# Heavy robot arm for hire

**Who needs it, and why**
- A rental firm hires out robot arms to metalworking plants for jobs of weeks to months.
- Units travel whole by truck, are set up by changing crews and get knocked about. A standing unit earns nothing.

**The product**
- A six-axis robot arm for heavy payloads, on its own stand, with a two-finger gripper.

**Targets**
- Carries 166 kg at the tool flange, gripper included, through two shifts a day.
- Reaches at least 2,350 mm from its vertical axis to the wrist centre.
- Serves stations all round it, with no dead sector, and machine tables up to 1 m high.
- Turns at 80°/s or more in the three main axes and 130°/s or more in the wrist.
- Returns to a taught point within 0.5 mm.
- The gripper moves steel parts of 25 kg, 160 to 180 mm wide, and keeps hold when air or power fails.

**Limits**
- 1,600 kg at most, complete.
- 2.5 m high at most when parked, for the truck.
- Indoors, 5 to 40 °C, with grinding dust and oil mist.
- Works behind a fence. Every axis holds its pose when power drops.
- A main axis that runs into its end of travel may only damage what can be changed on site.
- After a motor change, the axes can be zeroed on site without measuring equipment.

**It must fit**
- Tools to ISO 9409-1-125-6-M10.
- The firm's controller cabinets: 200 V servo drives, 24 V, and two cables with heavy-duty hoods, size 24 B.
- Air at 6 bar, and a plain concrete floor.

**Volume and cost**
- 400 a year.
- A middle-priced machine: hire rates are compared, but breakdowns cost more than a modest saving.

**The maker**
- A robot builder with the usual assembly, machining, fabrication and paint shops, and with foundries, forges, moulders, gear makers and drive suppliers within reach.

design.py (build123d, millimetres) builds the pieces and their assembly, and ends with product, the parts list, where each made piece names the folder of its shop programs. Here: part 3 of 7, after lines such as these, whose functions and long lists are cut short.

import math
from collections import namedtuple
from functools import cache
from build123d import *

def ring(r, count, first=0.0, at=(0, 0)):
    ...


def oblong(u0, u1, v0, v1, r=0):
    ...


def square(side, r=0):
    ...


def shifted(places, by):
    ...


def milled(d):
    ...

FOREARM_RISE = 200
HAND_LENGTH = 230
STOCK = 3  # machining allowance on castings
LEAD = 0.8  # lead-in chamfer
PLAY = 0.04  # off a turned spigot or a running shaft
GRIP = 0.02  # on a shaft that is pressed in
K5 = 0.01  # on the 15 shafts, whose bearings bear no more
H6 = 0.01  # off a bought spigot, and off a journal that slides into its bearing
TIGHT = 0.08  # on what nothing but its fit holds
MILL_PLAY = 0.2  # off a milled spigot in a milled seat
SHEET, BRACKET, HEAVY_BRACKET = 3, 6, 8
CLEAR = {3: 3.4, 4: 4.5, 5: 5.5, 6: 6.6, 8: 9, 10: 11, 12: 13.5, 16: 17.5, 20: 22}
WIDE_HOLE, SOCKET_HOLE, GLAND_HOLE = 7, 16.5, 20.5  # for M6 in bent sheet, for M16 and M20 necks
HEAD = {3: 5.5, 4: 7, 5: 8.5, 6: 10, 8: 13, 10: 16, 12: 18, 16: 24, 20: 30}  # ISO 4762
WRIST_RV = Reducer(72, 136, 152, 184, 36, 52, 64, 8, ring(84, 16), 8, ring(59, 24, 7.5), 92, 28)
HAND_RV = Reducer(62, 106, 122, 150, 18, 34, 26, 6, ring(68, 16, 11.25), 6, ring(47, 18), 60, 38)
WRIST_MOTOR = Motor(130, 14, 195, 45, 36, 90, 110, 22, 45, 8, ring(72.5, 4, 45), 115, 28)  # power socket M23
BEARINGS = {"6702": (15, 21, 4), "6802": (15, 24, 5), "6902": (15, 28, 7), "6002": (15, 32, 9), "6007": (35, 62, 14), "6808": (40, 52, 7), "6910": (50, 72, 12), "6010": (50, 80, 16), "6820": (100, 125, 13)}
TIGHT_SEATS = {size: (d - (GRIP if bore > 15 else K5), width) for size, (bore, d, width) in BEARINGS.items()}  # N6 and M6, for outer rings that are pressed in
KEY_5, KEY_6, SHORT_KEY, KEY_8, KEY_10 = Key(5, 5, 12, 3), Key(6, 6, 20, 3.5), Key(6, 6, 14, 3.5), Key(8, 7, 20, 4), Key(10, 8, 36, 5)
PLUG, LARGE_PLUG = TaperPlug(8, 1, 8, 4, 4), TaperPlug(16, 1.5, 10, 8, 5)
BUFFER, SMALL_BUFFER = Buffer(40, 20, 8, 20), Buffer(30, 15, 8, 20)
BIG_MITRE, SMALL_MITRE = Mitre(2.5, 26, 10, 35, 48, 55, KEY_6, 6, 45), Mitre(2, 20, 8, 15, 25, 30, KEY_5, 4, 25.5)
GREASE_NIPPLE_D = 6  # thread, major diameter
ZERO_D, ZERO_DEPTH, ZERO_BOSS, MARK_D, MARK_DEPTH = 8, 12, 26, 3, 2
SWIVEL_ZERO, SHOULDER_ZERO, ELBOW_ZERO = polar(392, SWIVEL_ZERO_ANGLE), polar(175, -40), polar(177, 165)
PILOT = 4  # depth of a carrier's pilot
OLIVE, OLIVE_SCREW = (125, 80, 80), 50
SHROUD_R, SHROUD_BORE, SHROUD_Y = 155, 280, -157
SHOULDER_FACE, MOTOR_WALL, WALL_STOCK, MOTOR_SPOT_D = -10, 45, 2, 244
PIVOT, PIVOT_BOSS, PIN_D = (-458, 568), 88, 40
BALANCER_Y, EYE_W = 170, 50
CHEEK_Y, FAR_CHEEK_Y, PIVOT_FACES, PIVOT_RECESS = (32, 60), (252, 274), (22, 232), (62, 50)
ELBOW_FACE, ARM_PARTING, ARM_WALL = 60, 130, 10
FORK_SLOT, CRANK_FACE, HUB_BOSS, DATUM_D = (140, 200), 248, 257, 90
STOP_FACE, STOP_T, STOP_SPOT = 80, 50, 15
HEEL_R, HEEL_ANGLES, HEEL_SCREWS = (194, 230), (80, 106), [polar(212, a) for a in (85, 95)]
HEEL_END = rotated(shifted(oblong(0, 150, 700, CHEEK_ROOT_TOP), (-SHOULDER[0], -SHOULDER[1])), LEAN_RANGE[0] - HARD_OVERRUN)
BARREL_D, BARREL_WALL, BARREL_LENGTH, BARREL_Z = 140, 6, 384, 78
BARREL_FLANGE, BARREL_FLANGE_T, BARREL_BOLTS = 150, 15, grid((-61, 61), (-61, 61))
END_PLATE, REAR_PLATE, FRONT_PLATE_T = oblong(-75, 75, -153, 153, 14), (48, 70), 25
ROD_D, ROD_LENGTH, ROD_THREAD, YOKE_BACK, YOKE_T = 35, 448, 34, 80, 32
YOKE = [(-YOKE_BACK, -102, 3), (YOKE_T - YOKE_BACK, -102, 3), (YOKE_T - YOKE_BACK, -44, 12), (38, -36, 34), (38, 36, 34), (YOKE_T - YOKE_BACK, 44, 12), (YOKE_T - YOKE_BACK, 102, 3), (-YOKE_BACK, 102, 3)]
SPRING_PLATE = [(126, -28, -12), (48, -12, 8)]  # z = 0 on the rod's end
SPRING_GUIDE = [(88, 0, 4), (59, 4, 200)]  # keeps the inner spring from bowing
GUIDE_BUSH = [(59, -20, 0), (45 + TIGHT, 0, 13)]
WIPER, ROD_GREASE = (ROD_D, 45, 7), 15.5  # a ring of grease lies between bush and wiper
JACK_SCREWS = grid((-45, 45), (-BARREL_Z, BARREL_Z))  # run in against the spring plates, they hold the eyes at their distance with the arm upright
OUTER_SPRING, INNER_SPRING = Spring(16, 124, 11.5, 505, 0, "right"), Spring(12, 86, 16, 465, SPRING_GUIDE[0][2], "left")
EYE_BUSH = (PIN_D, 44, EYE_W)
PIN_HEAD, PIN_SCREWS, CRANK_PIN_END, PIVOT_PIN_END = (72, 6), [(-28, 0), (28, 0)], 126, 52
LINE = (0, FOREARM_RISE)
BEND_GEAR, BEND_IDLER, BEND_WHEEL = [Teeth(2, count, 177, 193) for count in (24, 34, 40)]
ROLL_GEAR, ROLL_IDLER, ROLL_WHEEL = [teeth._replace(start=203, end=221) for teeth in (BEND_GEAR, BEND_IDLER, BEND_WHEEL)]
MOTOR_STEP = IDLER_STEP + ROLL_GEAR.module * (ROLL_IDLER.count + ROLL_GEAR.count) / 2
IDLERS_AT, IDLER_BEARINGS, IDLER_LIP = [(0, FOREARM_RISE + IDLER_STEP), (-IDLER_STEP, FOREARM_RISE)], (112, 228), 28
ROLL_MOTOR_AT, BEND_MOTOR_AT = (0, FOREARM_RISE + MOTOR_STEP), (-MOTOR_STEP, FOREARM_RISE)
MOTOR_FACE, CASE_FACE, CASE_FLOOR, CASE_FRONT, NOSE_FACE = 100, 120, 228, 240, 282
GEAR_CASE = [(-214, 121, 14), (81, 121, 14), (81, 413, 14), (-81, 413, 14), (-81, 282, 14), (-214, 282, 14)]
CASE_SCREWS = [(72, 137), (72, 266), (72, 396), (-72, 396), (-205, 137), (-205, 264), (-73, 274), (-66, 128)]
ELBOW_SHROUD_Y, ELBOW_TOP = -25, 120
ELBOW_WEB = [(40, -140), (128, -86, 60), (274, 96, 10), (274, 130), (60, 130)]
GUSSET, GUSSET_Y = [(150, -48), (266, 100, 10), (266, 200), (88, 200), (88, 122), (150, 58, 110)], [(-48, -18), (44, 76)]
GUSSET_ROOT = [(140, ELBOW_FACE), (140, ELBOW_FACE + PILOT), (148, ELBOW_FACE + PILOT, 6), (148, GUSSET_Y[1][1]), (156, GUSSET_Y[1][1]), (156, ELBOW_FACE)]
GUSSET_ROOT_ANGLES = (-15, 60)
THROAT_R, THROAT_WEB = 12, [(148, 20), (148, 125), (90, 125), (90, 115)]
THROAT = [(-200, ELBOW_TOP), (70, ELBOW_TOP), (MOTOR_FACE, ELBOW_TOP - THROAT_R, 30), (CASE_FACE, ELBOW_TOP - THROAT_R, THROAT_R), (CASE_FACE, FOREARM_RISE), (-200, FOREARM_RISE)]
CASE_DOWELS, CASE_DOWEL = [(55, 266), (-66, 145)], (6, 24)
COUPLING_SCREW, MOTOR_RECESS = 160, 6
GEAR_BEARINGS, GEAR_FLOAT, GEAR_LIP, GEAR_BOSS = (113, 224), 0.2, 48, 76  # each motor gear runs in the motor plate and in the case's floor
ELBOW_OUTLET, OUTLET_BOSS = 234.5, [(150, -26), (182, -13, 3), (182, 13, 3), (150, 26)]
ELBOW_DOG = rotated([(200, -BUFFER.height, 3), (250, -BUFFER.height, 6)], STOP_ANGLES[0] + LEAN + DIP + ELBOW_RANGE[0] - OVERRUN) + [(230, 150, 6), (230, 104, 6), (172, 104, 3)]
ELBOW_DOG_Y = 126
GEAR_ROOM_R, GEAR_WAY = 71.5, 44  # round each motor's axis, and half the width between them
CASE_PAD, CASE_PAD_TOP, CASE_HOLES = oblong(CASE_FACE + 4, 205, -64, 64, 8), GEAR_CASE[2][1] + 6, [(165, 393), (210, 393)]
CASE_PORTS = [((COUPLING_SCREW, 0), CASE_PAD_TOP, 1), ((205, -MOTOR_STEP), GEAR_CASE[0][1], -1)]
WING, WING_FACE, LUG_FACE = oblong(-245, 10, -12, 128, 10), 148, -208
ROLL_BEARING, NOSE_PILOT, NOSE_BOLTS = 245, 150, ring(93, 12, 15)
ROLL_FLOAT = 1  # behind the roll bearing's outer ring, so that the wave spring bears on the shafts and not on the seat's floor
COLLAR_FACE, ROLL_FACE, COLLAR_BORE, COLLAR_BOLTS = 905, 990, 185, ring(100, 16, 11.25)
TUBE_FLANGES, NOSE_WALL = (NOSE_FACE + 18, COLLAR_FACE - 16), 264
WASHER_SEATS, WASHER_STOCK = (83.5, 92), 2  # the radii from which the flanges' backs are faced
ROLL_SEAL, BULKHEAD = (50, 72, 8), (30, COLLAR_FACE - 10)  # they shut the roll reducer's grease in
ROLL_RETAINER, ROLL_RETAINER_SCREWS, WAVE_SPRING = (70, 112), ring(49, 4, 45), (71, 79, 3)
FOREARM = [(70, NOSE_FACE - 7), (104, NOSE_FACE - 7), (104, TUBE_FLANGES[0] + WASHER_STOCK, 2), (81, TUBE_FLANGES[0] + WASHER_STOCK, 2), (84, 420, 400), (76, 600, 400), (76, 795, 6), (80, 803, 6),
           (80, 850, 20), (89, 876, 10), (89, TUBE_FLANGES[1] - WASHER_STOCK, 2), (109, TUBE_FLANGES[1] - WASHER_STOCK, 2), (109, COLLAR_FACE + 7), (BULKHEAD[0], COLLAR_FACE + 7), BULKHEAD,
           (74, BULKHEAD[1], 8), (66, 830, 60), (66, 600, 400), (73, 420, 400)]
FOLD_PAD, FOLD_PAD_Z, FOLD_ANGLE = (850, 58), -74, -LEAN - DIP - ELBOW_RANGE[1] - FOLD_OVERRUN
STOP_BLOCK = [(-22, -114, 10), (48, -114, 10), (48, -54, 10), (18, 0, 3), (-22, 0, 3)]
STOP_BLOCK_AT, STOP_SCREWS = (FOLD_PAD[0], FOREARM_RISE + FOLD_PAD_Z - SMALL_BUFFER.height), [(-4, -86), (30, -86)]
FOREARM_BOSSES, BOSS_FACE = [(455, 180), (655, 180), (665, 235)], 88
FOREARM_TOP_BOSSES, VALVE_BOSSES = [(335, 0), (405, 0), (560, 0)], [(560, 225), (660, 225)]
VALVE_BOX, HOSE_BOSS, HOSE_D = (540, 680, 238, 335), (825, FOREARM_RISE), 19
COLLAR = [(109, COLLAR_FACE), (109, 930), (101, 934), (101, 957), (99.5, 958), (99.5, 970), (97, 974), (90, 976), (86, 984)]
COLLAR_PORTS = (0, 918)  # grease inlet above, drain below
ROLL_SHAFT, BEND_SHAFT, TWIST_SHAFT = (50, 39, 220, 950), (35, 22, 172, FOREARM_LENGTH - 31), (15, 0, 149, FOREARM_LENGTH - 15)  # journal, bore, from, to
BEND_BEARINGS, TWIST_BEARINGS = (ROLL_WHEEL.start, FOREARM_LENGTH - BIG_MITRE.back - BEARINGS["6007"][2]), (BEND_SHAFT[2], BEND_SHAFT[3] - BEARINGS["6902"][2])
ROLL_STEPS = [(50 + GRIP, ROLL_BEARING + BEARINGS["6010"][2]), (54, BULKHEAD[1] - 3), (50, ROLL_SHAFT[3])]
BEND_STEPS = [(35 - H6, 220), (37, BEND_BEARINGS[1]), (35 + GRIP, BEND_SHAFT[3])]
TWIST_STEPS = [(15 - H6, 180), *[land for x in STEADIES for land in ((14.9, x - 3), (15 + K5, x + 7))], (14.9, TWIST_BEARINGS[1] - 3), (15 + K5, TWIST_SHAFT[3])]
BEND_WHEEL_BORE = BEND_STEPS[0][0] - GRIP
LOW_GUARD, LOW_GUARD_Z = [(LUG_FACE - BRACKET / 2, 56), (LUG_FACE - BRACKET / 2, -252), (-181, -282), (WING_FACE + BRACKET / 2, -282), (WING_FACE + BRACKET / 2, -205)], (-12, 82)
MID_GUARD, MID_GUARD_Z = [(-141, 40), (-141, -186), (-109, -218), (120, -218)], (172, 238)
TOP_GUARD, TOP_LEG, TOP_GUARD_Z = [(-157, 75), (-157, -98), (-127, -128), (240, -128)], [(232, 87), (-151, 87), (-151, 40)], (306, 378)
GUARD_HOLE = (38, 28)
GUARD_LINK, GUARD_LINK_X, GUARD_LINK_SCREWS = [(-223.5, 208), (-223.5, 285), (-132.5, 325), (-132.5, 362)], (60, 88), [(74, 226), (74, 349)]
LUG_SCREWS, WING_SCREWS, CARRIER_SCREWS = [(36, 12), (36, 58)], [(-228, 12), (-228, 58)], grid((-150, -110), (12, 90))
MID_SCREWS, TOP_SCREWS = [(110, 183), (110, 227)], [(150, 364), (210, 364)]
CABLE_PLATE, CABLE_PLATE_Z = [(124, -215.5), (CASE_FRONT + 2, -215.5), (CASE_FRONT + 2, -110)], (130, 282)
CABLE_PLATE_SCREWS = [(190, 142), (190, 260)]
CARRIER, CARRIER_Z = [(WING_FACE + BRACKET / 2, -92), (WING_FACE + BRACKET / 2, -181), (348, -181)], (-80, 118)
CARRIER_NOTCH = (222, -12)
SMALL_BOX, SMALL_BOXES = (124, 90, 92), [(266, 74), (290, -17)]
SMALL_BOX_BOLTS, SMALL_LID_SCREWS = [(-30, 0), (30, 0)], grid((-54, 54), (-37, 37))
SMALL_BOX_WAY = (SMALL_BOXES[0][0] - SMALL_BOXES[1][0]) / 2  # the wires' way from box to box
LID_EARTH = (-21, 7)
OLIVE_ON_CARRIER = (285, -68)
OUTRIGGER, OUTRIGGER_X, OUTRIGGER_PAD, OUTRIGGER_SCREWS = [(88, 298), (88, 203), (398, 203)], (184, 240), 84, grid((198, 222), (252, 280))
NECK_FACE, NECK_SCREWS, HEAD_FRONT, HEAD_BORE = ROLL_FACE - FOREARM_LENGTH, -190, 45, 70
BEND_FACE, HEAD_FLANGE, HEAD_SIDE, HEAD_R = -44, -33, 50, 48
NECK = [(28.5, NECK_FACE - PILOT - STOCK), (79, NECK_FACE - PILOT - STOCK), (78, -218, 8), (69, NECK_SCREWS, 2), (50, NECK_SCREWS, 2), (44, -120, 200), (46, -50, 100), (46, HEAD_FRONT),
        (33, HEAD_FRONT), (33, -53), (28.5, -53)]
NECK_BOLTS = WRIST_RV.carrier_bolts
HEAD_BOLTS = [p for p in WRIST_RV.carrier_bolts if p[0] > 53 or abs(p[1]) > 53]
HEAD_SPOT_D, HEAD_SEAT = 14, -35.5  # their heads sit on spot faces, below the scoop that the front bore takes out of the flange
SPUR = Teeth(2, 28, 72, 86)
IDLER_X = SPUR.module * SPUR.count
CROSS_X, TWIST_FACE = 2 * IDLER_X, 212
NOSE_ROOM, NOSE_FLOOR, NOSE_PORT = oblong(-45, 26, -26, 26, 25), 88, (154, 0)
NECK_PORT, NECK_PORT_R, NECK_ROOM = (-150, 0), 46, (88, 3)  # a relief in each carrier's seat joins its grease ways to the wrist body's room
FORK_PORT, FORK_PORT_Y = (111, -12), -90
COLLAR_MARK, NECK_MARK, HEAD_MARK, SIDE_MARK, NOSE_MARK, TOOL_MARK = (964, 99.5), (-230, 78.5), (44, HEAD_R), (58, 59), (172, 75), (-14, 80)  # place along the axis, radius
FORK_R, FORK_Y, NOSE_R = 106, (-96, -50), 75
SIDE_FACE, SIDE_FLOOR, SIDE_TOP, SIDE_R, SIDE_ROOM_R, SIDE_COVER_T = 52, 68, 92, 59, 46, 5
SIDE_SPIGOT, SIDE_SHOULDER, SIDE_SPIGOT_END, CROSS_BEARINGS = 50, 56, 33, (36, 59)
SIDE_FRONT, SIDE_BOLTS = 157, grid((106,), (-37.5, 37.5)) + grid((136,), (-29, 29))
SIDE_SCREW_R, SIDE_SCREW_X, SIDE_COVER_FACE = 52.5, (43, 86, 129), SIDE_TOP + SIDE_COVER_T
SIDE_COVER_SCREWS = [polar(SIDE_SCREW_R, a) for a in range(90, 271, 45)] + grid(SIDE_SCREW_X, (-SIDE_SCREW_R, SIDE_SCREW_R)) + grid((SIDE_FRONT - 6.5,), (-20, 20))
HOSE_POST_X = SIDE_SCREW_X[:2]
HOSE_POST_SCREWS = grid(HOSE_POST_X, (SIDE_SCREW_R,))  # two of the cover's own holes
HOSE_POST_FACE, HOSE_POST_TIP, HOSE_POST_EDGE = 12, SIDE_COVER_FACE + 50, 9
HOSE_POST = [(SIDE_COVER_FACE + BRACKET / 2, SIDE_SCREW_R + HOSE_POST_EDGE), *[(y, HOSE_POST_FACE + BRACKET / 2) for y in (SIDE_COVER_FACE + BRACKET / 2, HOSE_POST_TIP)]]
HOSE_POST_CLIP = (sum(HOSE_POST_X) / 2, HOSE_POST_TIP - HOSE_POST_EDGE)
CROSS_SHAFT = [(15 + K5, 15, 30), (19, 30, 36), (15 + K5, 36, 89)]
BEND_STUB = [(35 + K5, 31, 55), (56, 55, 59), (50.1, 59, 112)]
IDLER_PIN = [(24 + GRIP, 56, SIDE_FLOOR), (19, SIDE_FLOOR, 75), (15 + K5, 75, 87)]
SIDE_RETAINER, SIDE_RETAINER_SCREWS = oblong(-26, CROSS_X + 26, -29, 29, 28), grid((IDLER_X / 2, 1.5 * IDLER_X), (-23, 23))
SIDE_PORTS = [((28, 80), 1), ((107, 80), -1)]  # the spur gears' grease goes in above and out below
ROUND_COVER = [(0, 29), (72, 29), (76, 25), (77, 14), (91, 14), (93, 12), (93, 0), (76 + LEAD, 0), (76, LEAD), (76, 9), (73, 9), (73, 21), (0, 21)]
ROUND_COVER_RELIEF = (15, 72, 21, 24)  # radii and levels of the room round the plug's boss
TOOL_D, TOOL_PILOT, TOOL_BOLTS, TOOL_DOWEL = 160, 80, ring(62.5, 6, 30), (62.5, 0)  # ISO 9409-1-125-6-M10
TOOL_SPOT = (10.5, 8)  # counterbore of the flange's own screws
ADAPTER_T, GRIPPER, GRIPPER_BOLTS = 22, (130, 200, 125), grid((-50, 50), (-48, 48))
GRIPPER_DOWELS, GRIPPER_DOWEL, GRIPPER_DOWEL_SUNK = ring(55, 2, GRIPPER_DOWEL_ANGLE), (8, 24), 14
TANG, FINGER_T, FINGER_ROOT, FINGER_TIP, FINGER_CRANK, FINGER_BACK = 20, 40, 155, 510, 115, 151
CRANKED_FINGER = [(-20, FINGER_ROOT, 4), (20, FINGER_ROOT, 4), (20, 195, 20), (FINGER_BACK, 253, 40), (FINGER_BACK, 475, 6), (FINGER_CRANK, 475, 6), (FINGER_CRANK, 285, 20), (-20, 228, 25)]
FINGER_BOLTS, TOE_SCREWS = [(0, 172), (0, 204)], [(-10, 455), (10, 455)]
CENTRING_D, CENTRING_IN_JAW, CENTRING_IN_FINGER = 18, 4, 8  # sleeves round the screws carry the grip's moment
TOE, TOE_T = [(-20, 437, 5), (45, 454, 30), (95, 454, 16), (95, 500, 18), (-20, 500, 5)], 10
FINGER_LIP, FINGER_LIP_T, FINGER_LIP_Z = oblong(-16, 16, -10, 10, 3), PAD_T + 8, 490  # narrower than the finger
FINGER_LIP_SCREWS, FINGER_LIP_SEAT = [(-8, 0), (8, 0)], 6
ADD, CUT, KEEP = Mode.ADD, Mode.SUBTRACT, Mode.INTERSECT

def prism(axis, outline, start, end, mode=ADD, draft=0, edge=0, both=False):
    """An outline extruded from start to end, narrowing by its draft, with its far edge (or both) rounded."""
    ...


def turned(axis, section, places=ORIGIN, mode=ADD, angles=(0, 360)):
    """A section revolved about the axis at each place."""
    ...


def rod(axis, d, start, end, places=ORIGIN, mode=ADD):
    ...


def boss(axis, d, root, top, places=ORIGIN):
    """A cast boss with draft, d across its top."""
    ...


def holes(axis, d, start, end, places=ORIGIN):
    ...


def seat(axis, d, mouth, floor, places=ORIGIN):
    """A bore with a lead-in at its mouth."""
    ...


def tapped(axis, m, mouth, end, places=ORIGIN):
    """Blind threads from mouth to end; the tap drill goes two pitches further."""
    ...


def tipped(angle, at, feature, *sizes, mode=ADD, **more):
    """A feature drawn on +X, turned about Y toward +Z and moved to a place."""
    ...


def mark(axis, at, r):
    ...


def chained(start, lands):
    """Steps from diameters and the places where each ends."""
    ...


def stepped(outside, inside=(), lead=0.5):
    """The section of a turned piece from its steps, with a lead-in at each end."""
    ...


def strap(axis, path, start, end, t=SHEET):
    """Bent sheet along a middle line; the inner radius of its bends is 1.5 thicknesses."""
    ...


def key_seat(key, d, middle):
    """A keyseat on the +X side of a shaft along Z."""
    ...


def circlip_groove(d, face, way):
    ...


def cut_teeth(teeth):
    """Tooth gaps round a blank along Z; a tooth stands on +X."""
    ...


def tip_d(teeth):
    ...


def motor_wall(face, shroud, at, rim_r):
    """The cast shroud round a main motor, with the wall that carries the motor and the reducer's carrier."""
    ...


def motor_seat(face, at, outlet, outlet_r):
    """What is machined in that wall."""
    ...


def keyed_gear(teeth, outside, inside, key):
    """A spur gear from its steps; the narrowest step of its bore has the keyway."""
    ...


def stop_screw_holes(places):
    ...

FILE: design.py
def make_stop_block():
    """y = 0 on the arm, z = 0 under its buffer."""
    with BuildPart() as block:
        prism("Y", STOP_BLOCK, -STOP_T, 0)
        stop_screw_holes(STOP_SCREWS)
        tapped("Z", SMALL_BUFFER.m, 0, -SMALL_BUFFER.stud - 2, [(0, FOLD_PAD[1] - STOP_FACE)])
    return block.part


def make_heel_block():
    """Meets the root of the balancer's bracket when the bumper is crushed."""
    with BuildPart() as block:
        turned("Y", oblong(*HEEL_R, -STOP_T, 0), angles=HEEL_ANGLES)
        prism("Y", HEEL_END, -STOP_T, 0, CUT)
        stop_screw_holes(HEEL_SCREWS)
    return block.part


# ======== Balancer
BARRELS = [(0, -BARREL_Z), (0, BARREL_Z)]
END_BOLTS = [p for at in BARRELS for p in shifted(BARREL_BOLTS, at)]

ROD_PORTS = shifted(BARRELS, (ROD_GREASE, 0))


def make_barrel():
    with BuildPart() as barrel:
        with BuildSketch():
            Circle(BARREL_D / 2)
            Circle(BARREL_D / 2 - BARREL_WALL, mode=CUT)
        extrude(amount=BARREL_LENGTH)
    return barrel.part


def make_barrel_flange():
    with BuildPart() as flange:
        prism("Z", square(BARREL_FLANGE, 14), 0, BARREL_FLANGE_T)
        holes("Z", BARREL_D - 2 * BARREL_WALL + 2, 0, BARREL_FLANGE_T)
        holes("Z", 12, 0, BARREL_FLANGE_T, BARREL_BOLTS)
    return flange.part


def balancer_head_casting():
    with BuildPart() as head:
        prism("X", END_PLATE, REAR_PLATE[1] + STOCK, REAR_PLATE[0], draft=2, edge=3)
        prism("Y", [(REAR_PLATE[0] + 2, -75), (REAR_PLATE[0] + 2, 75), (20, 41, 30), (-40, 39, 37), (-40, -39, 37), (20, -41, 30)], -EYE_W, EYE_W)
        for way in (-1, 1):
            prism("Z", [(-45, way * (EYE_W / 2 - 0.1)), (REAR_PLATE[0], way * (EYE_W / 2 + 1.6), 6), (REAR_PLATE[0], way * 60), (-45, way * 60)], -80, 80, CUT)
    return head.part


def make_balancer_head():
    with BuildPart() as head:
        add(balancer_head_casting())
        prism("X", square(400), REAR_PLATE[1], REAR_PLATE[1] + STOCK, CUT)
        holes("X", CLEAR[12], *REAR_PLATE, END_BOLTS)
        holes("X", 20, REAR_PLATE[0], REAR_PLATE[0] + 12, END_BOLTS)
        holes("X", 12, *REAR_PLATE, JACK_SCREWS)
        seat("Y", EYE_BUSH[1], EYE_W / 2 + 1.1, -EYE_W)
    return head.part


def make_balancer_front_plate():
    with BuildPart() as plate:
        prism("X", END_PLATE, 0, FRONT_PLATE_T)
        holes("X", CLEAR[12], 0, FRONT_PLATE_T, END_BOLTS)
        seat("X", GUIDE_BUSH[1][0] - TIGHT, 0, FRONT_PLATE_T, BARRELS)
        seat("X", WIPER[1], FRONT_PLATE_T, ROD_GREASE, BARRELS)
        holes("Y", 6, END_PLATE[1][0], END_PLATE[1][0] - 9, ROD_PORTS)
        holes("Y", 5, END_PLATE[1][0], 0, ROD_PORTS)
    return plate.part


def make_guide_bush():
    with BuildPart() as bush:
        turned("Z", stepped(GUIDE_BUSH, [(ROD_D + TIGHT, GUIDE_BUSH[0][1], GUIDE_BUSH[1][2])]))  # the bore closes as it is pressed in
    return bush.part


def make_balancer_rod():
    with BuildPart() as pull_rod:
        turned("Z", stepped([(ROD_D - 2 * PLAY, 0, ROD_LENGTH)], lead=1))
        tapped("Z", 16, 0, ROD_THREAD)
        tapped("Z", 16, ROD_LENGTH, ROD_LENGTH - ROD_THREAD)
    return pull_rod.part


def make_spring_plate():
    with BuildPart() as plate:
        turned("Z", stepped(SPRING_PLATE, [(26, SPRING_PLATE[0][1], -11), (CLEAR[16], -11, 0), (ROD_D, 0, SPRING_PLATE[1][2])], 1))
    return plate.part


def make_spring_guide():
    hub_d, hub_start, hub_end = SPRING_PLATE[1]
    with BuildPart() as guide:
        turned("Z", stepped(SPRING_GUIDE, [(hub_d + 0.3, 0, hub_end - hub_start + 1), (ROD_D + 1, hub_end - hub_start + 1, SPRING_GUIDE[1][2])], 1))
    return guide.part


def coil(spring):
    with BuildPart() as tube:
        turned("Z", oblong(spring.outer / 2 - spring.wire, spring.outer / 2, 0, SPRING_LENGTH - spring.seat))
    return tube.part


def make_outer_spring():
    return coil(OUTER_SPRING)


def make_inner_spring():
    return coil(INNER_SPRING)


def make_yoke():
    with BuildPart() as yoke:
        prism("Y", YOKE, -EYE_W / 2, EYE_W / 2)
        seat("Y", EYE_BUSH[1], EYE_W / 2, -EYE_W / 2)
        holes("X", CLEAR[16], -YOKE_BACK, YOKE_T - YOKE_BACK, BARRELS)
    return yoke.part


def headed_pin(length):
    with BuildPart() as pin:
        turned("Z", stepped([(PIN_D - PLAY, -length, 0), (PIN_HEAD[0], 0, PIN_HEAD[1])], lead=1))
        holes("Z", CLEAR[6], 0, PIN_HEAD[1], PIN_SCREWS)
    return pin.part


def make_crank_pin():
    return headed_pin(CRANK_FACE - CRANK_PIN_END)


def make_pivot_pin():
    return headed_pin(PIVOT_FACES[1] - PIVOT_PIN_END)


# ======== Elbow and forearm
GEARED_MOTORS = [ROLL_MOTOR_AT, BEND_MOTOR_AT]
WRIST_MOTORS = [*GEARED_MOTORS, LINE]


@cache
def elbow_housing_casting():
    with BuildPart() as housing:
        prism("Y", ELBOW_WEB, 26, ELBOW_FACE - 6, edge=6, both=True)
        for faces in GUSSET_Y:
            prism("Y", GUSSET, *faces)
        prism("Y", THROAT_WEB, GUSSET_Y[0][1] - 1, GUSSET_Y[1][0])
        prism("X", WING, WING_FACE - 18, WING_FACE)
        prism("X", oblong(18, 54, -4, 74, 8), -140, LUG_FACE)
        holes("Y", SHROUD_BORE + 8, ELBOW_SHROUD_Y + 6, ELBOW_FACE)
        motor_wall(ELBOW_FACE, ELBOW_SHROUD_Y, (0, 0), SHROUD_R + 5)
        turned("Y", GUSSET_ROOT, angles=GUSSET_ROOT_ANGLES)
        prism("Y", THROAT, -100, 100, CUT)
        prism("Y", oblong(-82, 82, 100, 200), -100, ELBOW_FACE - MOTOR_WALL - WALL_STOCK, CUT)
        prism("X", GEAR_CASE, CASE_FACE - STOCK, CASE_FRONT, edge=10)
        turned("X", [(0, CASE_FLOOR + 5), (104, CASE_FLOOR + 5, 4), (104, NOSE_FACE + STOCK), (0, NOSE_FACE + STOCK)], [LINE])
        prism("Z", oblong(200, CASE_FRONT + 3, GEAR_CASE[1][0] + 1, 120, 3), ELBOW_TOP, 300, CUT)
        prism("Y", oblong(OUTRIGGER_X[0], OUTRIGGER_X[1] - 9, 238, 294, 6), 70, OUTRIGGER_PAD)
        rod("Y", 24, TOP_GUARD[-1][1] + BRACKET / 2, TOP_LEG[0][1] - BRACKET / 2, TOP_SCREWS)
        prism("Y", ELBOW_DOG, GUSSET_Y[1][1] - 4, ELBOW_DOG_Y, edge=2)
        tipped(ELBOW_OUTLET, (0, 0), prism, "Y", OUTLET_BOSS, ELBOW_FACE + 1, 15)
        prism("Z", CASE_PAD, GEAR_CASE[2][1] - 1, CASE_PAD_TOP, edge=3)
        # gear room and nose
        turned("X", [(0, CASE_FACE - STOCK), (GEAR_ROOM_R, CASE_FACE - STOCK), (GEAR_ROOM_R, CASE_FLOOR, 4), (0, CASE_FLOOR)], WRIST_MOTORS, CUT)
        for way in (oblong(-MOTOR_STEP, 0, -GEAR_WAY, GEAR_WAY), oblong(-GEAR_WAY, GEAR_WAY, 0, MOTOR_STEP)):
            prism("X", shifted(way, LINE), CASE_FACE - STOCK, CASE_FLOOR, CUT)
        boss("Z", 22, GEAR_CASE[0][1] + 2, GEAR_CASE[0][1] + PLUG.length + 5, [CASE_PORTS[1][0]])
        turned("X", [(0, CASE_FLOOR - 5), (34, CASE_FLOOR - 5), (34, NOSE_WALL + STOCK), (68, NOSE_WALL + STOCK, 6), (70, NOSE_FACE + STOCK), (0, NOSE_FACE + STOCK)], [LINE], CUT)
        boss("X", GEAR_BOSS - 8, CASE_FLOOR + 1, GEAR_BEARINGS[1] - STOCK, GEARED_MOTORS)
    return housing.part


def make_elbow_housing():
    bearing, (_, gear_seat, width), (_, idler_seat, idler_width) = BEARINGS["6010"], BEARINGS["6808"], BEARINGS["6002"]
    with BuildPart() as housing:
        add(elbow_housing_casting())
        motor_seat(ELBOW_FACE, (0, 0), ELBOW_OUTLET, OUTLET_BOSS[1][0])
        holes("Y", ZERO_D, 0, ELBOW_FACE, [ELBOW_ZERO])
        holes("X", GEAR_BOSS, GEAR_BEARINGS[1] - STOCK, GEAR_BEARINGS[1], GEARED_MOTORS)
        seat("X", gear_seat, GEAR_BEARINGS[1], GEAR_BEARINGS[1] + width, GEARED_MOTORS)
        holes("X", GEAR_LIP, GEAR_BEARINGS[1], GEAR_BEARINGS[1] + width + 1, GEARED_MOTORS)
        seat("X", idler_seat, CASE_FLOOR, IDLER_BEARINGS[1] + idler_width, IDLERS_AT)
        holes("X", IDLER_LIP, CASE_FLOOR, IDLER_BEARINGS[1] + idler_width + 1, IDLERS_AT)
        tapped("Y", 8, GEAR_CASE[2][0], GEAR_CASE[2][0] - 14, CASE_HOLES)
        prism("X", oblong(-230, 100, ELBOW_TOP, 430), CASE_FACE - STOCK, CASE_FACE, CUT)
        tapped("X", 6, CASE_FACE, CASE_FACE + 17, CASE_SCREWS)
        holes("X", 220, NOSE_FACE, NOSE_FACE + STOCK, [LINE])
        seat("X", NOSE_PILOT, NOSE_FACE, NOSE_FACE - 6, [LINE])
        holes("X", ROLL_RETAINER[1] + 4, NOSE_WALL, NOSE_WALL + STOCK, [LINE])
        seat("X", bearing[1], NOSE_WALL, ROLL_BEARING - ROLL_FLOAT, [LINE])
        tapped("X", 5, NOSE_WALL, NOSE_WALL - 12, shifted(ROLL_RETAINER_SCREWS, LINE))
        holes("X", CASE_DOWEL[0], CASE_FACE, CASE_FACE + CASE_DOWEL[1] / 2, CASE_DOWELS)
        holes("X", CASE_DOWEL[0] - 0.3, CASE_FACE, CASE_FACE + CASE_DOWEL[1] / 2 + 2.5, CASE_DOWELS)
        for at, face, way in CASE_PORTS:
            holes("Z", PLUG.d, face, face - way * 20, [at])
        tapped("X", 10, NOSE_FACE, NOSE_FACE - 28, shifted(NOSE_BOLTS, LINE))
        tapped("X", 6, LUG_FACE, LUG_FACE + 14, LUG_SCREWS)
        tapped("Y", 6, OUTRIGGER_PAD, OUTRIGGER_PAD - 15, OUTRIGGER_SCREWS)
        tapped("Y", 6, GEAR_CASE[0][0], GEAR_CASE[0][0] + 14, CABLE_PLATE_SCREWS)
        holes("X", 6, WING_FACE - 18, WING_FACE, WING_SCREWS + CARRIER_SCREWS)
        for y, way in ((TOP_GUARD[-1][1] + BRACKET / 2, 1), (TOP_LEG[0][1] - BRACKET / 2, -1)):
            tapped("Y", 6, y, y + way * 14, TOP_SCREWS)
    return housing.part


def make_roll_bearing_plate():
    """Its wave spring draws the roll and bend shafts back against the wrist body's shoulder."""
    with BuildPart() as plate:
        turned("Z", oblong(ROLL_RETAINER[0] / 2, ROLL_RETAINER[1] / 2, 0, SHEET))
        holes("Z", CLEAR[5], 0, SHEET, ROLL_RETAINER_SCREWS)
    return plate.part


def make_motor_plate():
    with BuildPart() as plate:
        prism("X", GEAR_CASE, MOTOR_FACE, CASE_FACE)
        seat("X", milled(WRIST_MOTOR.spigot), MOTOR_FACE, MOTOR_FACE + MOTOR_RECESS, WRIST_MOTORS)
        holes("X", GEAR_LIP, MOTOR_FACE, CASE_FACE, WRIST_MOTORS)
        seat("X", BEARINGS["6808"][1], CASE_FACE, GEAR_BEARINGS[0] - GEAR_FLOAT, GEARED_MOTORS)
        seat("X", BEARINGS["6002"][1], CASE_FACE, IDLER_BEARINGS[0] - GEAR_FLOAT, IDLERS_AT)
        holes("X", IDLER_LIP, CASE_FACE, IDLER_BEARINGS[0] - 1, IDLERS_AT)
        holes("X", CASE_DOWEL[0] + 0.1, MOTOR_FACE, CASE_FACE, CASE_DOWELS)
        tapped("X", 8, MOTOR_FACE, MOTOR_FACE + 14, [p for at in WRIST_MOTORS for p in shifted(WRIST_MOTOR.bolts, at)])
        holes("X", CLEAR[6], MOTOR_FACE, CASE_FACE, CASE_SCREWS)
        tapped("Y", 6, GEAR_CASE[0][0], GEAR_CASE[0][0] + 14, MID_SCREWS)
    return plate.part


def motor_gear(teeth):
    """Runs in two bearings of its own; the motor's keyed shaft plugs into it."""
    (journal, _, width), (rear, front) = BEARINGS["6808"], GEAR_BEARINGS
    outside = chained(rear - 2, [(journal + K5, rear + width), (journal + 2, teeth.start), (tip_d(teeth), teeth.end), (journal + 2, front), (journal + K5, front + width)])
    return keyed_gear(teeth, outside, [(WRIST_MOTOR.shaft, rear - 2, front + width)], KEY_6)


def make_roll_motor_gear():
    return motor_gear(ROLL_GEAR)


def make_bend_motor_gear():
    return motor_gear(BEND_GEAR)


def transfer_idler(teeth):
    """One with its shaft, which runs in the motor plate and in the case's floor."""
    (journal, _, width), (rear, front) = BEARINGS["6002"], IDLER_BEARINGS
    with BuildPart() as idler:
        turned("Z", stepped(chained(rear, [(journal + K5, rear + width), (journal + 5, teeth.start), (tip_d(teeth), teeth.end), (journal + 5, front), (journal + K5, front + width)])))
        cut_teeth(teeth)
    return idler.part


def make_roll_idler():
    return transfer_idler(ROLL_IDLER)


def make_bend_idler():
    return transfer_idler(BEND_IDLER)


def make_roll_wheel():
    teeth, (seat_d, width) = ROLL_WHEEL, TIGHT_SEATS["6007"]
    return keyed_gear(teeth, [(tip_d(teeth), teeth.start, teeth.end), (65, teeth.end, ROLL_BEARING - 1), (59, ROLL_BEARING - 1, ROLL_BEARING)],
                      [(seat_d, teeth.start, teeth.start + width), (ROLL_SHAFT[0], teeth.start + width, ROLL_BEARING)], KEY_8)


def make_bend_wheel():
    teeth = BEND_WHEEL
    return keyed_gear(teeth, [(tip_d(teeth), teeth.start, teeth.end), (46, teeth.end, ROLL_WHEEL.start)], [(BEND_WHEEL_BORE, teeth.start, ROLL_WHEEL.start)], KEY_6)


def shaft_keys(sizes, key):
    """The key at each end, and its middle."""
    if sizes == BEND_SHAFT:  # both keep off the bearing seats in its bore
        return [(key, BEND_WHEEL.start + key.length / 2 + 2), (SHORT_KEY, TWIST_BEARINGS[1] - SHORT_KEY.length / 2 - 2)]
    return [(key, sizes[2] + key.length / 2 + 2), (key, sizes[3] - key.length / 2 - 2)]


def drive_shaft(sizes, lands, key):
    """Bright bar or precision tube with ground seats, keyed at both ends."""
    d, bore, start, end = sizes
    with BuildPart() as shaft:
        turned("Z", stepped(chained(start, lands), lead=0.3))
        if bore:
            holes("Z", bore, start, end)
        for size, middle in shaft_keys(sizes, key):
            key_seat(size, d, middle)
    return shaft.part


def make_roll_shaft():
    return drive_shaft(ROLL_SHAFT, ROLL_STEPS, KEY_8)


def make_bend_shaft():
    seat_d, width = TIGHT_SEATS["6802"]
    with BuildPart() as shaft:
        add(drive_shaft(BEND_SHAFT, BEND_STEPS, KEY_6))
        holes("Z", seat_d, BEND_SHAFT[2], BEND_SHAFT[2] + width)
        holes("Z", BEARINGS["6902"][1] + H6, TWIST_BEARINGS[1], BEND_SHAFT[3])
        circlip_groove(BEND_SHAFT[0], BEND_WHEEL.start, -1)
    return shaft.part


def make_twist_shaft():
    return drive_shaft(TWIST_SHAFT, TWIST_STEPS, KEY_5)


def forearm_tube_casting():
    """About its own axis."""
    down = (0, -FOREARM_RISE)
    with BuildPart() as tube:
        boss("Y", 24, -50, -BOSS_FACE + 4, shifted(FOREARM_BOSSES, down))
        boss("Y", 24, 50, BOSS_FACE, shifted(VALVE_BOSSES + [HOSE_BOSS], down))
        boss("Z", 24, 50, BOSS_FACE, FOREARM_TOP_BOSSES)
        boss("Z", SMALL_BUFFER.d + 4, 0, FOLD_PAD_Z, [FOLD_PAD])
        holes("X", 148, NOSE_FACE, COLLAR_FACE)
        turned("X", FOREARM)
    return tube.part


def make_forearm_tube():
    down = (0, -FOREARM_RISE)
    with BuildPart() as tube:
        add(forearm_tube_casting())
        for face, way, d in ((NOSE_FACE, -1, NOSE_PILOT - MILL_PLAY), (COLLAR_FACE, 1, COLLAR_BORE - MILL_PLAY)):
            end = face + way * PILOT
            turned("X", [(0, end), (d / 2 - LEAD, end), (d / 2, end - way * LEAD), (d / 2, face), (120, face), (120, end + way * 5), (0, end + way * 5)], mode=CUT)
        for back, r, way in zip(TUBE_FLANGES, WASHER_SEATS, (1, -1)):
            turned("X", oblong(r, 120, back, back + way * 2 * WASHER_STOCK), mode=CUT)
        seat("X", ROLL_SEAL[1], COLLAR_FACE + PILOT, COLLAR_FACE + PILOT - ROLL_SEAL[2])
        holes("X", CLEAR[10], NOSE_FACE, TUBE_FLANGES[0], NOSE_BOLTS)
        holes("X", CLEAR[8], TUBE_FLANGES[1], COLLAR_FACE, COLLAR_BOLTS)
        tapped("Y", 8, 4 - BOSS_FACE, 11 - BOSS_FACE, shifted(FOREARM_BOSSES, down))
        tapped("Y", 6, BOSS_FACE, BOSS_FACE - 14, shifted(VALVE_BOSSES + [HOSE_BOSS], down))
        tapped("Z", 6, BOSS_FACE, BOSS_FACE - 8, FOREARM_TOP_BOSSES)
    return tube.part


def make_roll_collar():
    shoulder, end = ROLL_FACE - WRIST_RV.flange_from, COLLAR[-1][1]
    with BuildPart() as collar:
        turned("Z", [(0, COLLAR_FACE), *COLLAR, (0, end)])
        seat("Z", COLLAR_BORE, COLLAR_FACE, shoulder)
        seat("Z", milled(WRIST_RV.body), shoulder, end)
        seat("Z", milled(WRIST_RV.body), end, shoulder)
        tapped("Z", 8, COLLAR_FACE, COLLAR_FACE + 19.5, COLLAR_BOLTS)
        holes("Y", GREASE_NIPPLE_D, 0, COLLAR[0][0], [COLLAR_PORTS])
        holes("Y", PLUG.d, -COLLAR[0][0], 0, [COLLAR_PORTS])
        mark("Y", (0, COLLAR_MARK[0]), COLLAR_MARK[1])
        tapped("Z", 8, shoulder, shoulder + 16, WRIST_RV.case_bolts)
    return collar.part


def make_elbow_guard():
    with BuildPart() as guard:
        strap("Z", LOW_GUARD, *LOW_GUARD_Z, BRACKET)
        holes("Y", 48, -290, -270, [GUARD_HOLE])
        holes("Y", 6, -290, -270, ring(34, 4, 45, GUARD_HOLE))
        holes("X", WIDE_HOLE, LUG_FACE - BRACKET, LUG_FACE, LUG_SCREWS)
        holes("X", WIDE_HOLE, WING_FACE, WING_FACE + BRACKET, WING_SCREWS)
    return guard.part


def make_middle_guard():
    with BuildPart() as guard:
        strap("Z", MID_GUARD, *MID_GUARD_Z, HEAVY_BRACKET)
        holes("Y", WIDE_HOLE, -230, -200, MID_SCREWS)
        holes("Y", 6, -230, -200, GUARD_LINK_SCREWS[:1])
    return guard.part


def make_top_guard():
    with BuildPart() as guard:
        strap("Z", TOP_GUARD, *TOP_GUARD_Z, BRACKET)
        holes("Y", WIDE_HOLE, -140, 100, TOP_SCREWS)
        holes("Y", 6, -140, 0, GUARD_LINK_SCREWS[1:])
    return guard.part


def make_top_guard_leg():
    with BuildPart() as leg:  # a U so deep doesn't clear the brake: welded on
        strap("Z", TOP_LEG, *TOP_GUARD_Z, BRACKET)
        holes("Y", WIDE_HOLE, 0, 100, TOP_SCREWS)
    return leg.part


def make_guard_link():
    with BuildPart() as link:
        strap("X", GUARD_LINK, *GUARD_LINK_X)
        holes("Y", WIDE_HOLE, -230, 0, GUARD_LINK_SCREWS)
    return link.part


def make_cable_plate():
    with BuildPart() as plate:
        strap("Z", CABLE_PLATE, *CABLE_PLATE_Z)
        holes("Y", WIDE_HOLE, -230, -200, CABLE_PLATE_SCREWS)
    return plate.part


def make_box_carrier():
    y = CARRIER[1][1]
    with BuildPart() as carrier:
        strap("Z", CARRIER, *CARRIER_Z, BRACKET)
        prism("Y", oblong(0, CARRIER_NOTCH[0], -100, CARRIER_NOTCH[1]), -200, 0, CUT)
        holes("X", WIDE_HOLE, WING_FACE, WING_FACE + BRACKET, CARRIER_SCREWS)
        holes("Y", 5, y - BRACKET, y + BRACKET, [p for at in SMALL_BOXES for p in shifted(SMALL_BOX_BOLTS, at)] + shifted([(-OLIVE_SCREW, 0), (OLIVE_SCREW, 0)], OLIVE_ON_CARRIER))
    return carrier.part


def elbow_box_casting():
    """Its floor lies on z = 0."""
    w, h, depth = SMALL_BOX[0] / 2, SMALL_BOX[1] / 2, SMALL_BOX[2]
    quarter = [(w - 6, h - 16, 4), (w - 16, h - 16, 5), (w - 16, h - 6, 4)]
    half = quarter + [(-x, y, r) for x, y, r in quarter[::-1]]
    with BuildPart() as box:
        prism("Z", oblong(-w - STOCK, w + STOCK, -h, h, 8), depth + STOCK, 0, draft=1, edge=3)
        prism("Z", half + [(x, -y, r) for x, y, r in half[::-1]], depth + STOCK, 6, CUT, edge=3)
    return box.part


def make_elbow_box():
    depth = SMALL_BOX[2]
    with BuildPart() as box:
        add(elbow_box_casting())
        prism("Z", square(200), depth, depth + STOCK, CUT)
        prism("X", square(400), -SMALL_BOX[0] / 2, SMALL_BOX[0] / 2, KEEP)
        tapped("Z", 5, depth, depth - 10, SMALL_LID_SCREWS)
        holes("Z", CLEAR[5], 0, 6, SMALL_BOX_BOLTS)
        holes("X", SOCKET_HOLE, -SMALL_BOX[0], SMALL_BOX[0], [(0, depth / 2)])
        for way in (-1, 1):
            holes("Y", 20, 0, way * SMALL_BOX[1], [(way * SMALL_BOX_WAY, depth / 2)])
    return box.part


def make_elbow_box_lid():
    with BuildPart() as lid:
        prism("Z", oblong(-SMALL_BOX[0] / 2, SMALL_BOX[0] / 2, -SMALL_BOX[1] / 2, SMALL_BOX[1] / 2, 6), 0, SHEET)
        holes("Z", CLEAR[5], 0, SHEET, SMALL_LID_SCREWS)
        holes("Z", 5, 0, SHEET, [LID_EARTH])
    return lid.part

# ======== Wrist
@cache
def wrist_body_casting():
    rim = BEND_FACE - PILOT
    with BuildPart() as body:
        turned("Y", [(0, rim), (73, rim), (73, HEAD_FLANGE, 2), (HEAD_R + 1, HEAD_FLANGE, 2), (HEAD_R, HEAD_SIDE + STOCK), (0, HEAD_SIDE + STOCK)])
        holes("X", 80, -100, HEAD_FRONT)
        turned("X", NECK)
        holes("X", 66, 0, 100)
        holes("Y", 58, rim, HEAD_SIDE + STOCK)
    return body.part


def make_wrist_body():
    shaft_bearing, (side_seat, side_width) = BEARINGS["6007"], TIGHT_SEATS["6910"]
    with BuildPart() as body:
        add(wrist_body_casting())
        holes("X", 170, NECK_FACE - PILOT - STOCK, NECK_FACE - PILOT)
        seat("X", milled(WRIST_RV.carrier), NECK_FACE - PILOT, NECK_FACE)
        holes("X", CLEAR[8], NECK_FACE, NECK_SCREWS, NECK_BOLTS)
        holes("X", HEAD_BORE, 100, -BIG_MITRE.back + 2)
        holes("X", shaft_bearing[1], -BIG_MITRE.back + 2, -BIG_MITRE.back - shaft_bearing[2])
        seat("Y", milled(WRIST_RV.carrier), BEND_FACE - PILOT, BEND_FACE)
        holes("Y", HEAD_BORE + 2, BEND_FACE, -18)
        holes("Y", CLEAR[8], BEND_FACE, HEAD_FLANGE, HEAD_BOLTS)
        holes("Y", HEAD_SPOT_D, HEAD_SEAT, HEAD_FLANGE, HEAD_BOLTS)
        holes("Y", 110, HEAD_SIDE, HEAD_SIDE + STOCK)
        seat("Y", side_seat, HEAD_SIDE, HEAD_SIDE - side_width)
        holes("Z", PLUG.d, -60, 60)  # grease ports
        holes("Y", NECK_ROOM[0], BEND_FACE, BEND_FACE + NECK_ROOM[1])
        holes("X", NECK_ROOM[0], NECK_FACE, NECK_FACE + NECK_ROOM[1])
        holes("Z", PLUG.d, -60, 0, [NECK_PORT])
        mark("Z", (NECK_MARK[0], 0), NECK_MARK[1])
        mark("Z", (0, HEAD_MARK[0]), HEAD_MARK[1])
    return body.part


@cache
def wrist_fork_casting():
    nose_face = TWIST_FACE - HAND_RV.flange_to + STOCK
    with BuildPart() as nose:
        rod("X", 2 * NOSE_R, 60, nose_face)
        prism("Y", [(77, -21, 8), (118, -80), (nose_face, -80), (nose_face, 80), (118, 80), (77, 21, 8)], -NOSE_R - 1, NOSE_R + 1, KEEP)
        prism("Y", oblong(0, SIDE_FRONT - 1, -100, 100), SIDE_FACE + STOCK, 100, CUT)
    with BuildPart() as web:
        prism("Y", [(25, -101), (168, -52, 8), (168, 52, 8), (25, 101)], FORK_Y[0] + 3, FORK_Y[1] - 1)
        prism("Z", [(0, -40), (0, -100), (85, -100, 60), (170, -62), (170, -40)], -120, 120, KEEP)
    with BuildPart() as fork:
        turned("Y", [(0, FORK_Y[0]), (FORK_R - 2, FORK_Y[0], 6), (FORK_R, FORK_Y[1], 5), (0, FORK_Y[1])])
        add(nose.part)
        add(web.part)
        boss("Y", 18, FORK_Y[1] - 20, FORK_PORT_Y, [FORK_PORT])
        holes("Y", WRIST_RV.body - 2 * STOCK, FORK_Y[0], FORK_Y[1])
        holes("X", HAND_RV.body - 2 * STOCK, TWIST_FACE - HAND_RV.length + 14, nose_face)
        holes("X", 98 - 2 * STOCK, TWIST_FACE - HAND_RV.length, nose_face)
        prism("X", NOSE_ROOM, NOSE_FLOOR, nose_face, CUT)
    return fork.part


def make_wrist_fork():
    flange, nose_face = BEND_FACE - WRIST_RV.flange_from, TWIST_FACE - HAND_RV.flange_to
    with BuildPart() as fork:
        add(wrist_fork_casting())
        holes("Y", WRIST_RV.flange + 3, FORK_Y[0], flange)
        seat("Y", milled(WRIST_RV.body), flange, FORK_Y[1])
        tapped("Y", 8, flange, flange + 18, WRIST_RV.case_bolts)
        holes("X", 200, nose_face, nose_face + STOCK)
        seat("X", milled(HAND_RV.body), nose_face, TWIST_FACE - HAND_RV.length + 11)
        holes("X", 98, nose_face, TWIST_FACE - HAND_RV.length - 2)
        tapped("X", 6, nose_face, nose_face - 16, HAND_RV.case_bolts)
        prism("Y", oblong(0, SIDE_FRONT + 1, -100, 100), SIDE_FACE, 100, CUT)
        seat("Y", SIDE_SPIGOT, SIDE_FACE, 5, [(CROSS_X, 0)])
        tapped("Y", 8, SIDE_FACE, SIDE_FACE - 16, SIDE_BOLTS)
        holes("Z", PLUG.d, -80, 80, [NOSE_PORT])
        holes("Y", PLUG.d, FORK_PORT_Y, 0, [FORK_PORT])
        mark("Z", (NOSE_MARK[0], 0), NOSE_MARK[1])
    return fork.part


def side_outline(r):
    front = SIDE_FRONT - SIDE_R + r
    return [(-r, -r, r), (front, -r, r - 28), (front, r, r - 28), (-r, r, r)]


CROSS_SHAFTS = [(0, 0), (CROSS_X, 0)]


def make_wrist_gear_case():
    d = SIDE_SPIGOT - PLAY / 2
    with BuildPart() as case:
        prism("Y", side_outline(SIDE_R), SIDE_FACE, SIDE_TOP)
        turned("Y", [(0, SIDE_SPIGOT_END), (d / 2 - LEAD, SIDE_SPIGOT_END), (d / 2, SIDE_SPIGOT_END + LEAD), (d / 2, SIDE_FACE), (0, SIDE_FACE)], CROSS_SHAFTS)
        rod("Y", SIDE_SHOULDER, HEAD_SIDE, SIDE_FACE)
        prism("Y", side_outline(SIDE_ROOM_R), SIDE_FLOOR, SIDE_TOP, CUT)
        seat("Y", TIGHT_SEATS["6002"][0], SIDE_FLOOR, CROSS_BEARINGS[0], CROSS_SHAFTS)
        holes("Y", 25, SIDE_SPIGOT_END, SIDE_FLOOR, CROSS_SHAFTS)
        holes("Y", IDLER_PIN[0][0] - GRIP, IDLER_PIN[0][1], SIDE_FLOOR, [(IDLER_X, 0)])
        tapped("Y", 5, SIDE_FLOOR, SIDE_FLOOR - 10, SIDE_RETAINER_SCREWS)
        holes("Y", CLEAR[8], SIDE_FACE, SIDE_FLOOR, SIDE_BOLTS)
        tapped("Y", 5, SIDE_TOP, SIDE_TOP - 13, SIDE_COVER_SCREWS)
        for at, way in SIDE_PORTS:
            holes("Z", PLUG.d, 0, way * SIDE_R, [at])
        mark("Z", (0, SIDE_MARK[0]), SIDE_MARK[1])
    return case.part


def make_wrist_bearing_plate():
    """Holds both cross shafts against their bevel gears' thrust, and the idler's pin."""
    with BuildPart() as plate:
        prism("Y", SIDE_RETAINER, SIDE_FLOOR, SIDE_FLOOR + SHEET)
        holes("Y", 27, SIDE_FLOOR, SIDE_TOP, CROSS_SHAFTS)
        holes("Y", IDLER_PIN[1][0] + 1, SIDE_FLOOR, SIDE_TOP, [(IDLER_X, 0)])
        holes("Y", CLEAR[5], SIDE_FLOOR, SIDE_TOP, SIDE_RETAINER_SCREWS)
    return plate.part


def make_wrist_gear_cover():
    with BuildPart() as cover:
        prism("Y", side_outline(SIDE_R), SIDE_TOP, SIDE_TOP + SIDE_COVER_T)
        holes("Y", CLEAR[5], SIDE_TOP, SIDE_TOP + SIDE_COVER_T, SIDE_COVER_SCREWS)
    return cover.part


def make_hose_post():
    """The hoses pass over its tip, and may brush its round corners."""
    with BuildPart() as post:
        strap("X", HOSE_POST, HOSE_POST_X[0] - HOSE_POST_EDGE, HOSE_POST_X[1] + HOSE_POST_EDGE, BRACKET)
        fillet(post.edges().filter_by(Axis.Z).group_by(Axis.Y)[-1] + post.edges().filter_by(Axis.Y).group_by(Axis.Z)[-1], HOSE_POST_EDGE)
        holes("Y", CLEAR[5], SIDE_COVER_FACE, SIDE_COVER_FACE + BRACKET, HOSE_POST_SCREWS)
        holes("Z", 6, HOSE_POST_FACE, HOSE_POST_FACE + BRACKET, [HOSE_POST_CLIP])
    return post.part


def round_cover_blank():
    with BuildPart() as cover:
        turned("Z", ROUND_COVER)
    return cover.part


def make_wrist_round_cover():
    with BuildPart() as cover:
        add(round_cover_blank())
        turned("Z", oblong(*ROUND_COVER_RELIEF), mode=CUT)
        holes("Z", CLEAR[8], 0, ROUND_COVER[3][1], WRIST_RV.case_bolts)
        holes("Z", PLUG.d, 0, ROUND_COVER[0][1])  # the bend reducer's grease goes in here, and out through the wrist body
    return cover.part


CROSS_KEYS, STUB_KEYS = (22.5, 78), (43, 98)
IDLER_SEAT, IDLER_CLIP = TIGHT_SEATS["6002"][0], IDLER_PIN[2][1] + BEARINGS["6002"][2]


def make_cross_shaft():
    with BuildPart() as shaft:
        turned("Z", stepped(CROSS_SHAFT))
        for middle in CROSS_KEYS:
            key_seat(KEY_5, 15, middle)
        circlip_groove(15, SPUR.end, 1)
    return shaft.part


def make_bend_stub_shaft():
    with BuildPart() as shaft:
        turned("Z", stepped(BEND_STUB))
        key_seat(KEY_6, 35, STUB_KEYS[0])
        key_seat(KEY_8, 50, STUB_KEYS[1])
    return shaft.part


def make_bearing_spacer():
    start, end = CROSS_BEARINGS[0] + BEARINGS["6002"][2], CROSS_BEARINGS[1]
    with BuildPart() as spacer:
        turned("Z", stepped([(19, start, end)], [(15.2, start, end)], 0.3))
    return spacer.part


def make_wrist_spur_gear():
    start = CROSS_BEARINGS[1] + BEARINGS["6002"][2]
    return keyed_gear(SPUR, [(23, start, SPUR.start), (tip_d(SPUR), SPUR.start, SPUR.end)], [(15, start, SPUR.end)], KEY_5)


def make_idler_gear():
    lip = IDLER_PIN[2][1]
    with BuildPart() as gear:
        turned("Z", stepped([(tip_d(SPUR), SPUR.start, SPUR.end)], [(28, SPUR.start, lip), (IDLER_SEAT, lip, SPUR.end)]))
        cut_teeth(SPUR)
    return gear.part


def make_idler_pin():
    with BuildPart() as pin:
        turned("Z", stepped(IDLER_PIN))
        circlip_groove(15, IDLER_CLIP, 1)
    return pin.part


def make_tool_flange():
    floor = TWIST_FACE - HAND_LENGTH
    with BuildPart() as flange:
        turned("Z", stepped([(TOOL_D - PLAY, floor - PILOT, 0)], lead=1))
        seat("Z", milled(HAND_RV.carrier), floor - PILOT, floor)
        seat("Z", TOOL_PILOT, 0, -8)
        holes("Z", CLEAR[6], floor, 0, HAND_RV.carrier_bolts)
        holes("Z", TOOL_SPOT[0], -TOOL_SPOT[1], 0, HAND_RV.carrier_bolts)
        mark("X", (0, TOOL_MARK[0]), TOOL_MARK[1])
        holes("Z", 10, floor - PILOT, 0, TOOL_BOLTS + [TOOL_DOWEL])
    return flange.part


# ======== Gripper
def make_gripper_adapter():
    with BuildPart() as adapter:
        turned("Z", stepped([(TOOL_PILOT - PLAY, -6, 0), (TOOL_D, 0, ADAPTER_T)], lead=1))
        holes("Z", CLEAR[10], 0, ADAPTER_T, TOOL_BOLTS)
        holes("Z", 18, ADAPTER_T - 11, ADAPTER_T, TOOL_BOLTS)
        holes("Z", 10, 0, ADAPTER_T, GRIPPER_BOLTS)
        holes("Z", 10.1, 0, ADAPTER_T, [TOOL_DOWEL])
        holes("Z", GRIPPER_DOWEL[0], 0, ADAPTER_T, GRIPPER_DOWELS)
    return adapter.part


def finger_holes():
    holes("X", CLEAR[12], -FINGER_T / 2, FINGER_T / 2, FINGER_BOLTS)
    holes("X", CENTRING_D, -FINGER_T / 2, CENTRING_IN_FINGER - FINGER_T / 2, FINGER_BOLTS)


def make_straight_finger():
    with BuildPart() as finger:
        prism("Z", square(FINGER_T), FINGER_ROOT, FINGER_TIP)
        tapped("Y", 6, FINGER_T / 2, FINGER_T / 2 - 14, shifted(FINGER_LIP_SCREWS, (0, FINGER_LIP_Z)))
        finger_holes()
    return finger.part


def make_cranked_finger():
    with BuildPart() as finger:
        prism("X", CRANKED_FINGER, -FINGER_T / 2, FINGER_T / 2)
        finger_holes()
        holes("Y", CLEAR[8], FINGER_CRANK, FINGER_BACK, TOE_SCREWS)
    return finger.part


def make_finger_toe():
    with BuildPart() as toe:
        prism("Y", TOE, FINGER_CRANK - TOE_T, FINGER_CRANK)
        holes("Y", 8, 0, FINGER_CRANK, TOE_SCREWS)
        holes("Y", 6, 0, FINGER_CRANK, shifted(FINGER_LIP_SCREWS, (0, FINGER_LIP_Z)))
    return toe.part


def make_finger_lip():
    """Lies on z = 0."""
    with BuildPart() as lip:
        prism("Z", FINGER_LIP, 0, FINGER_LIP_T)
        holes("Z", CLEAR[6], 0, FINGER_LIP_T, FINGER_LIP_SCREWS)
        holes("Z", 11, FINGER_LIP_SEAT, FINGER_LIP_T, FINGER_LIP_SCREWS)
    return lip.part


# ======== Bought parts
@cache
def cap_screw(m, length):
    """ISO 4762."""
    with BuildPart() as screw:
        turned("Z", [(0, -length), (m / 2 - 0.5, -length), (m / 2, 0.5 - length), (m / 2, 0), (HEAD[m] / 2, 0), (HEAD[m] / 2, 0.9 * m), (HEAD[m] / 2 - 0.1 * m, m), (0, m)])
        prism("Z", ring(0.48 * m, 6), 0.45 * m, m, CUT)
    return screw.part
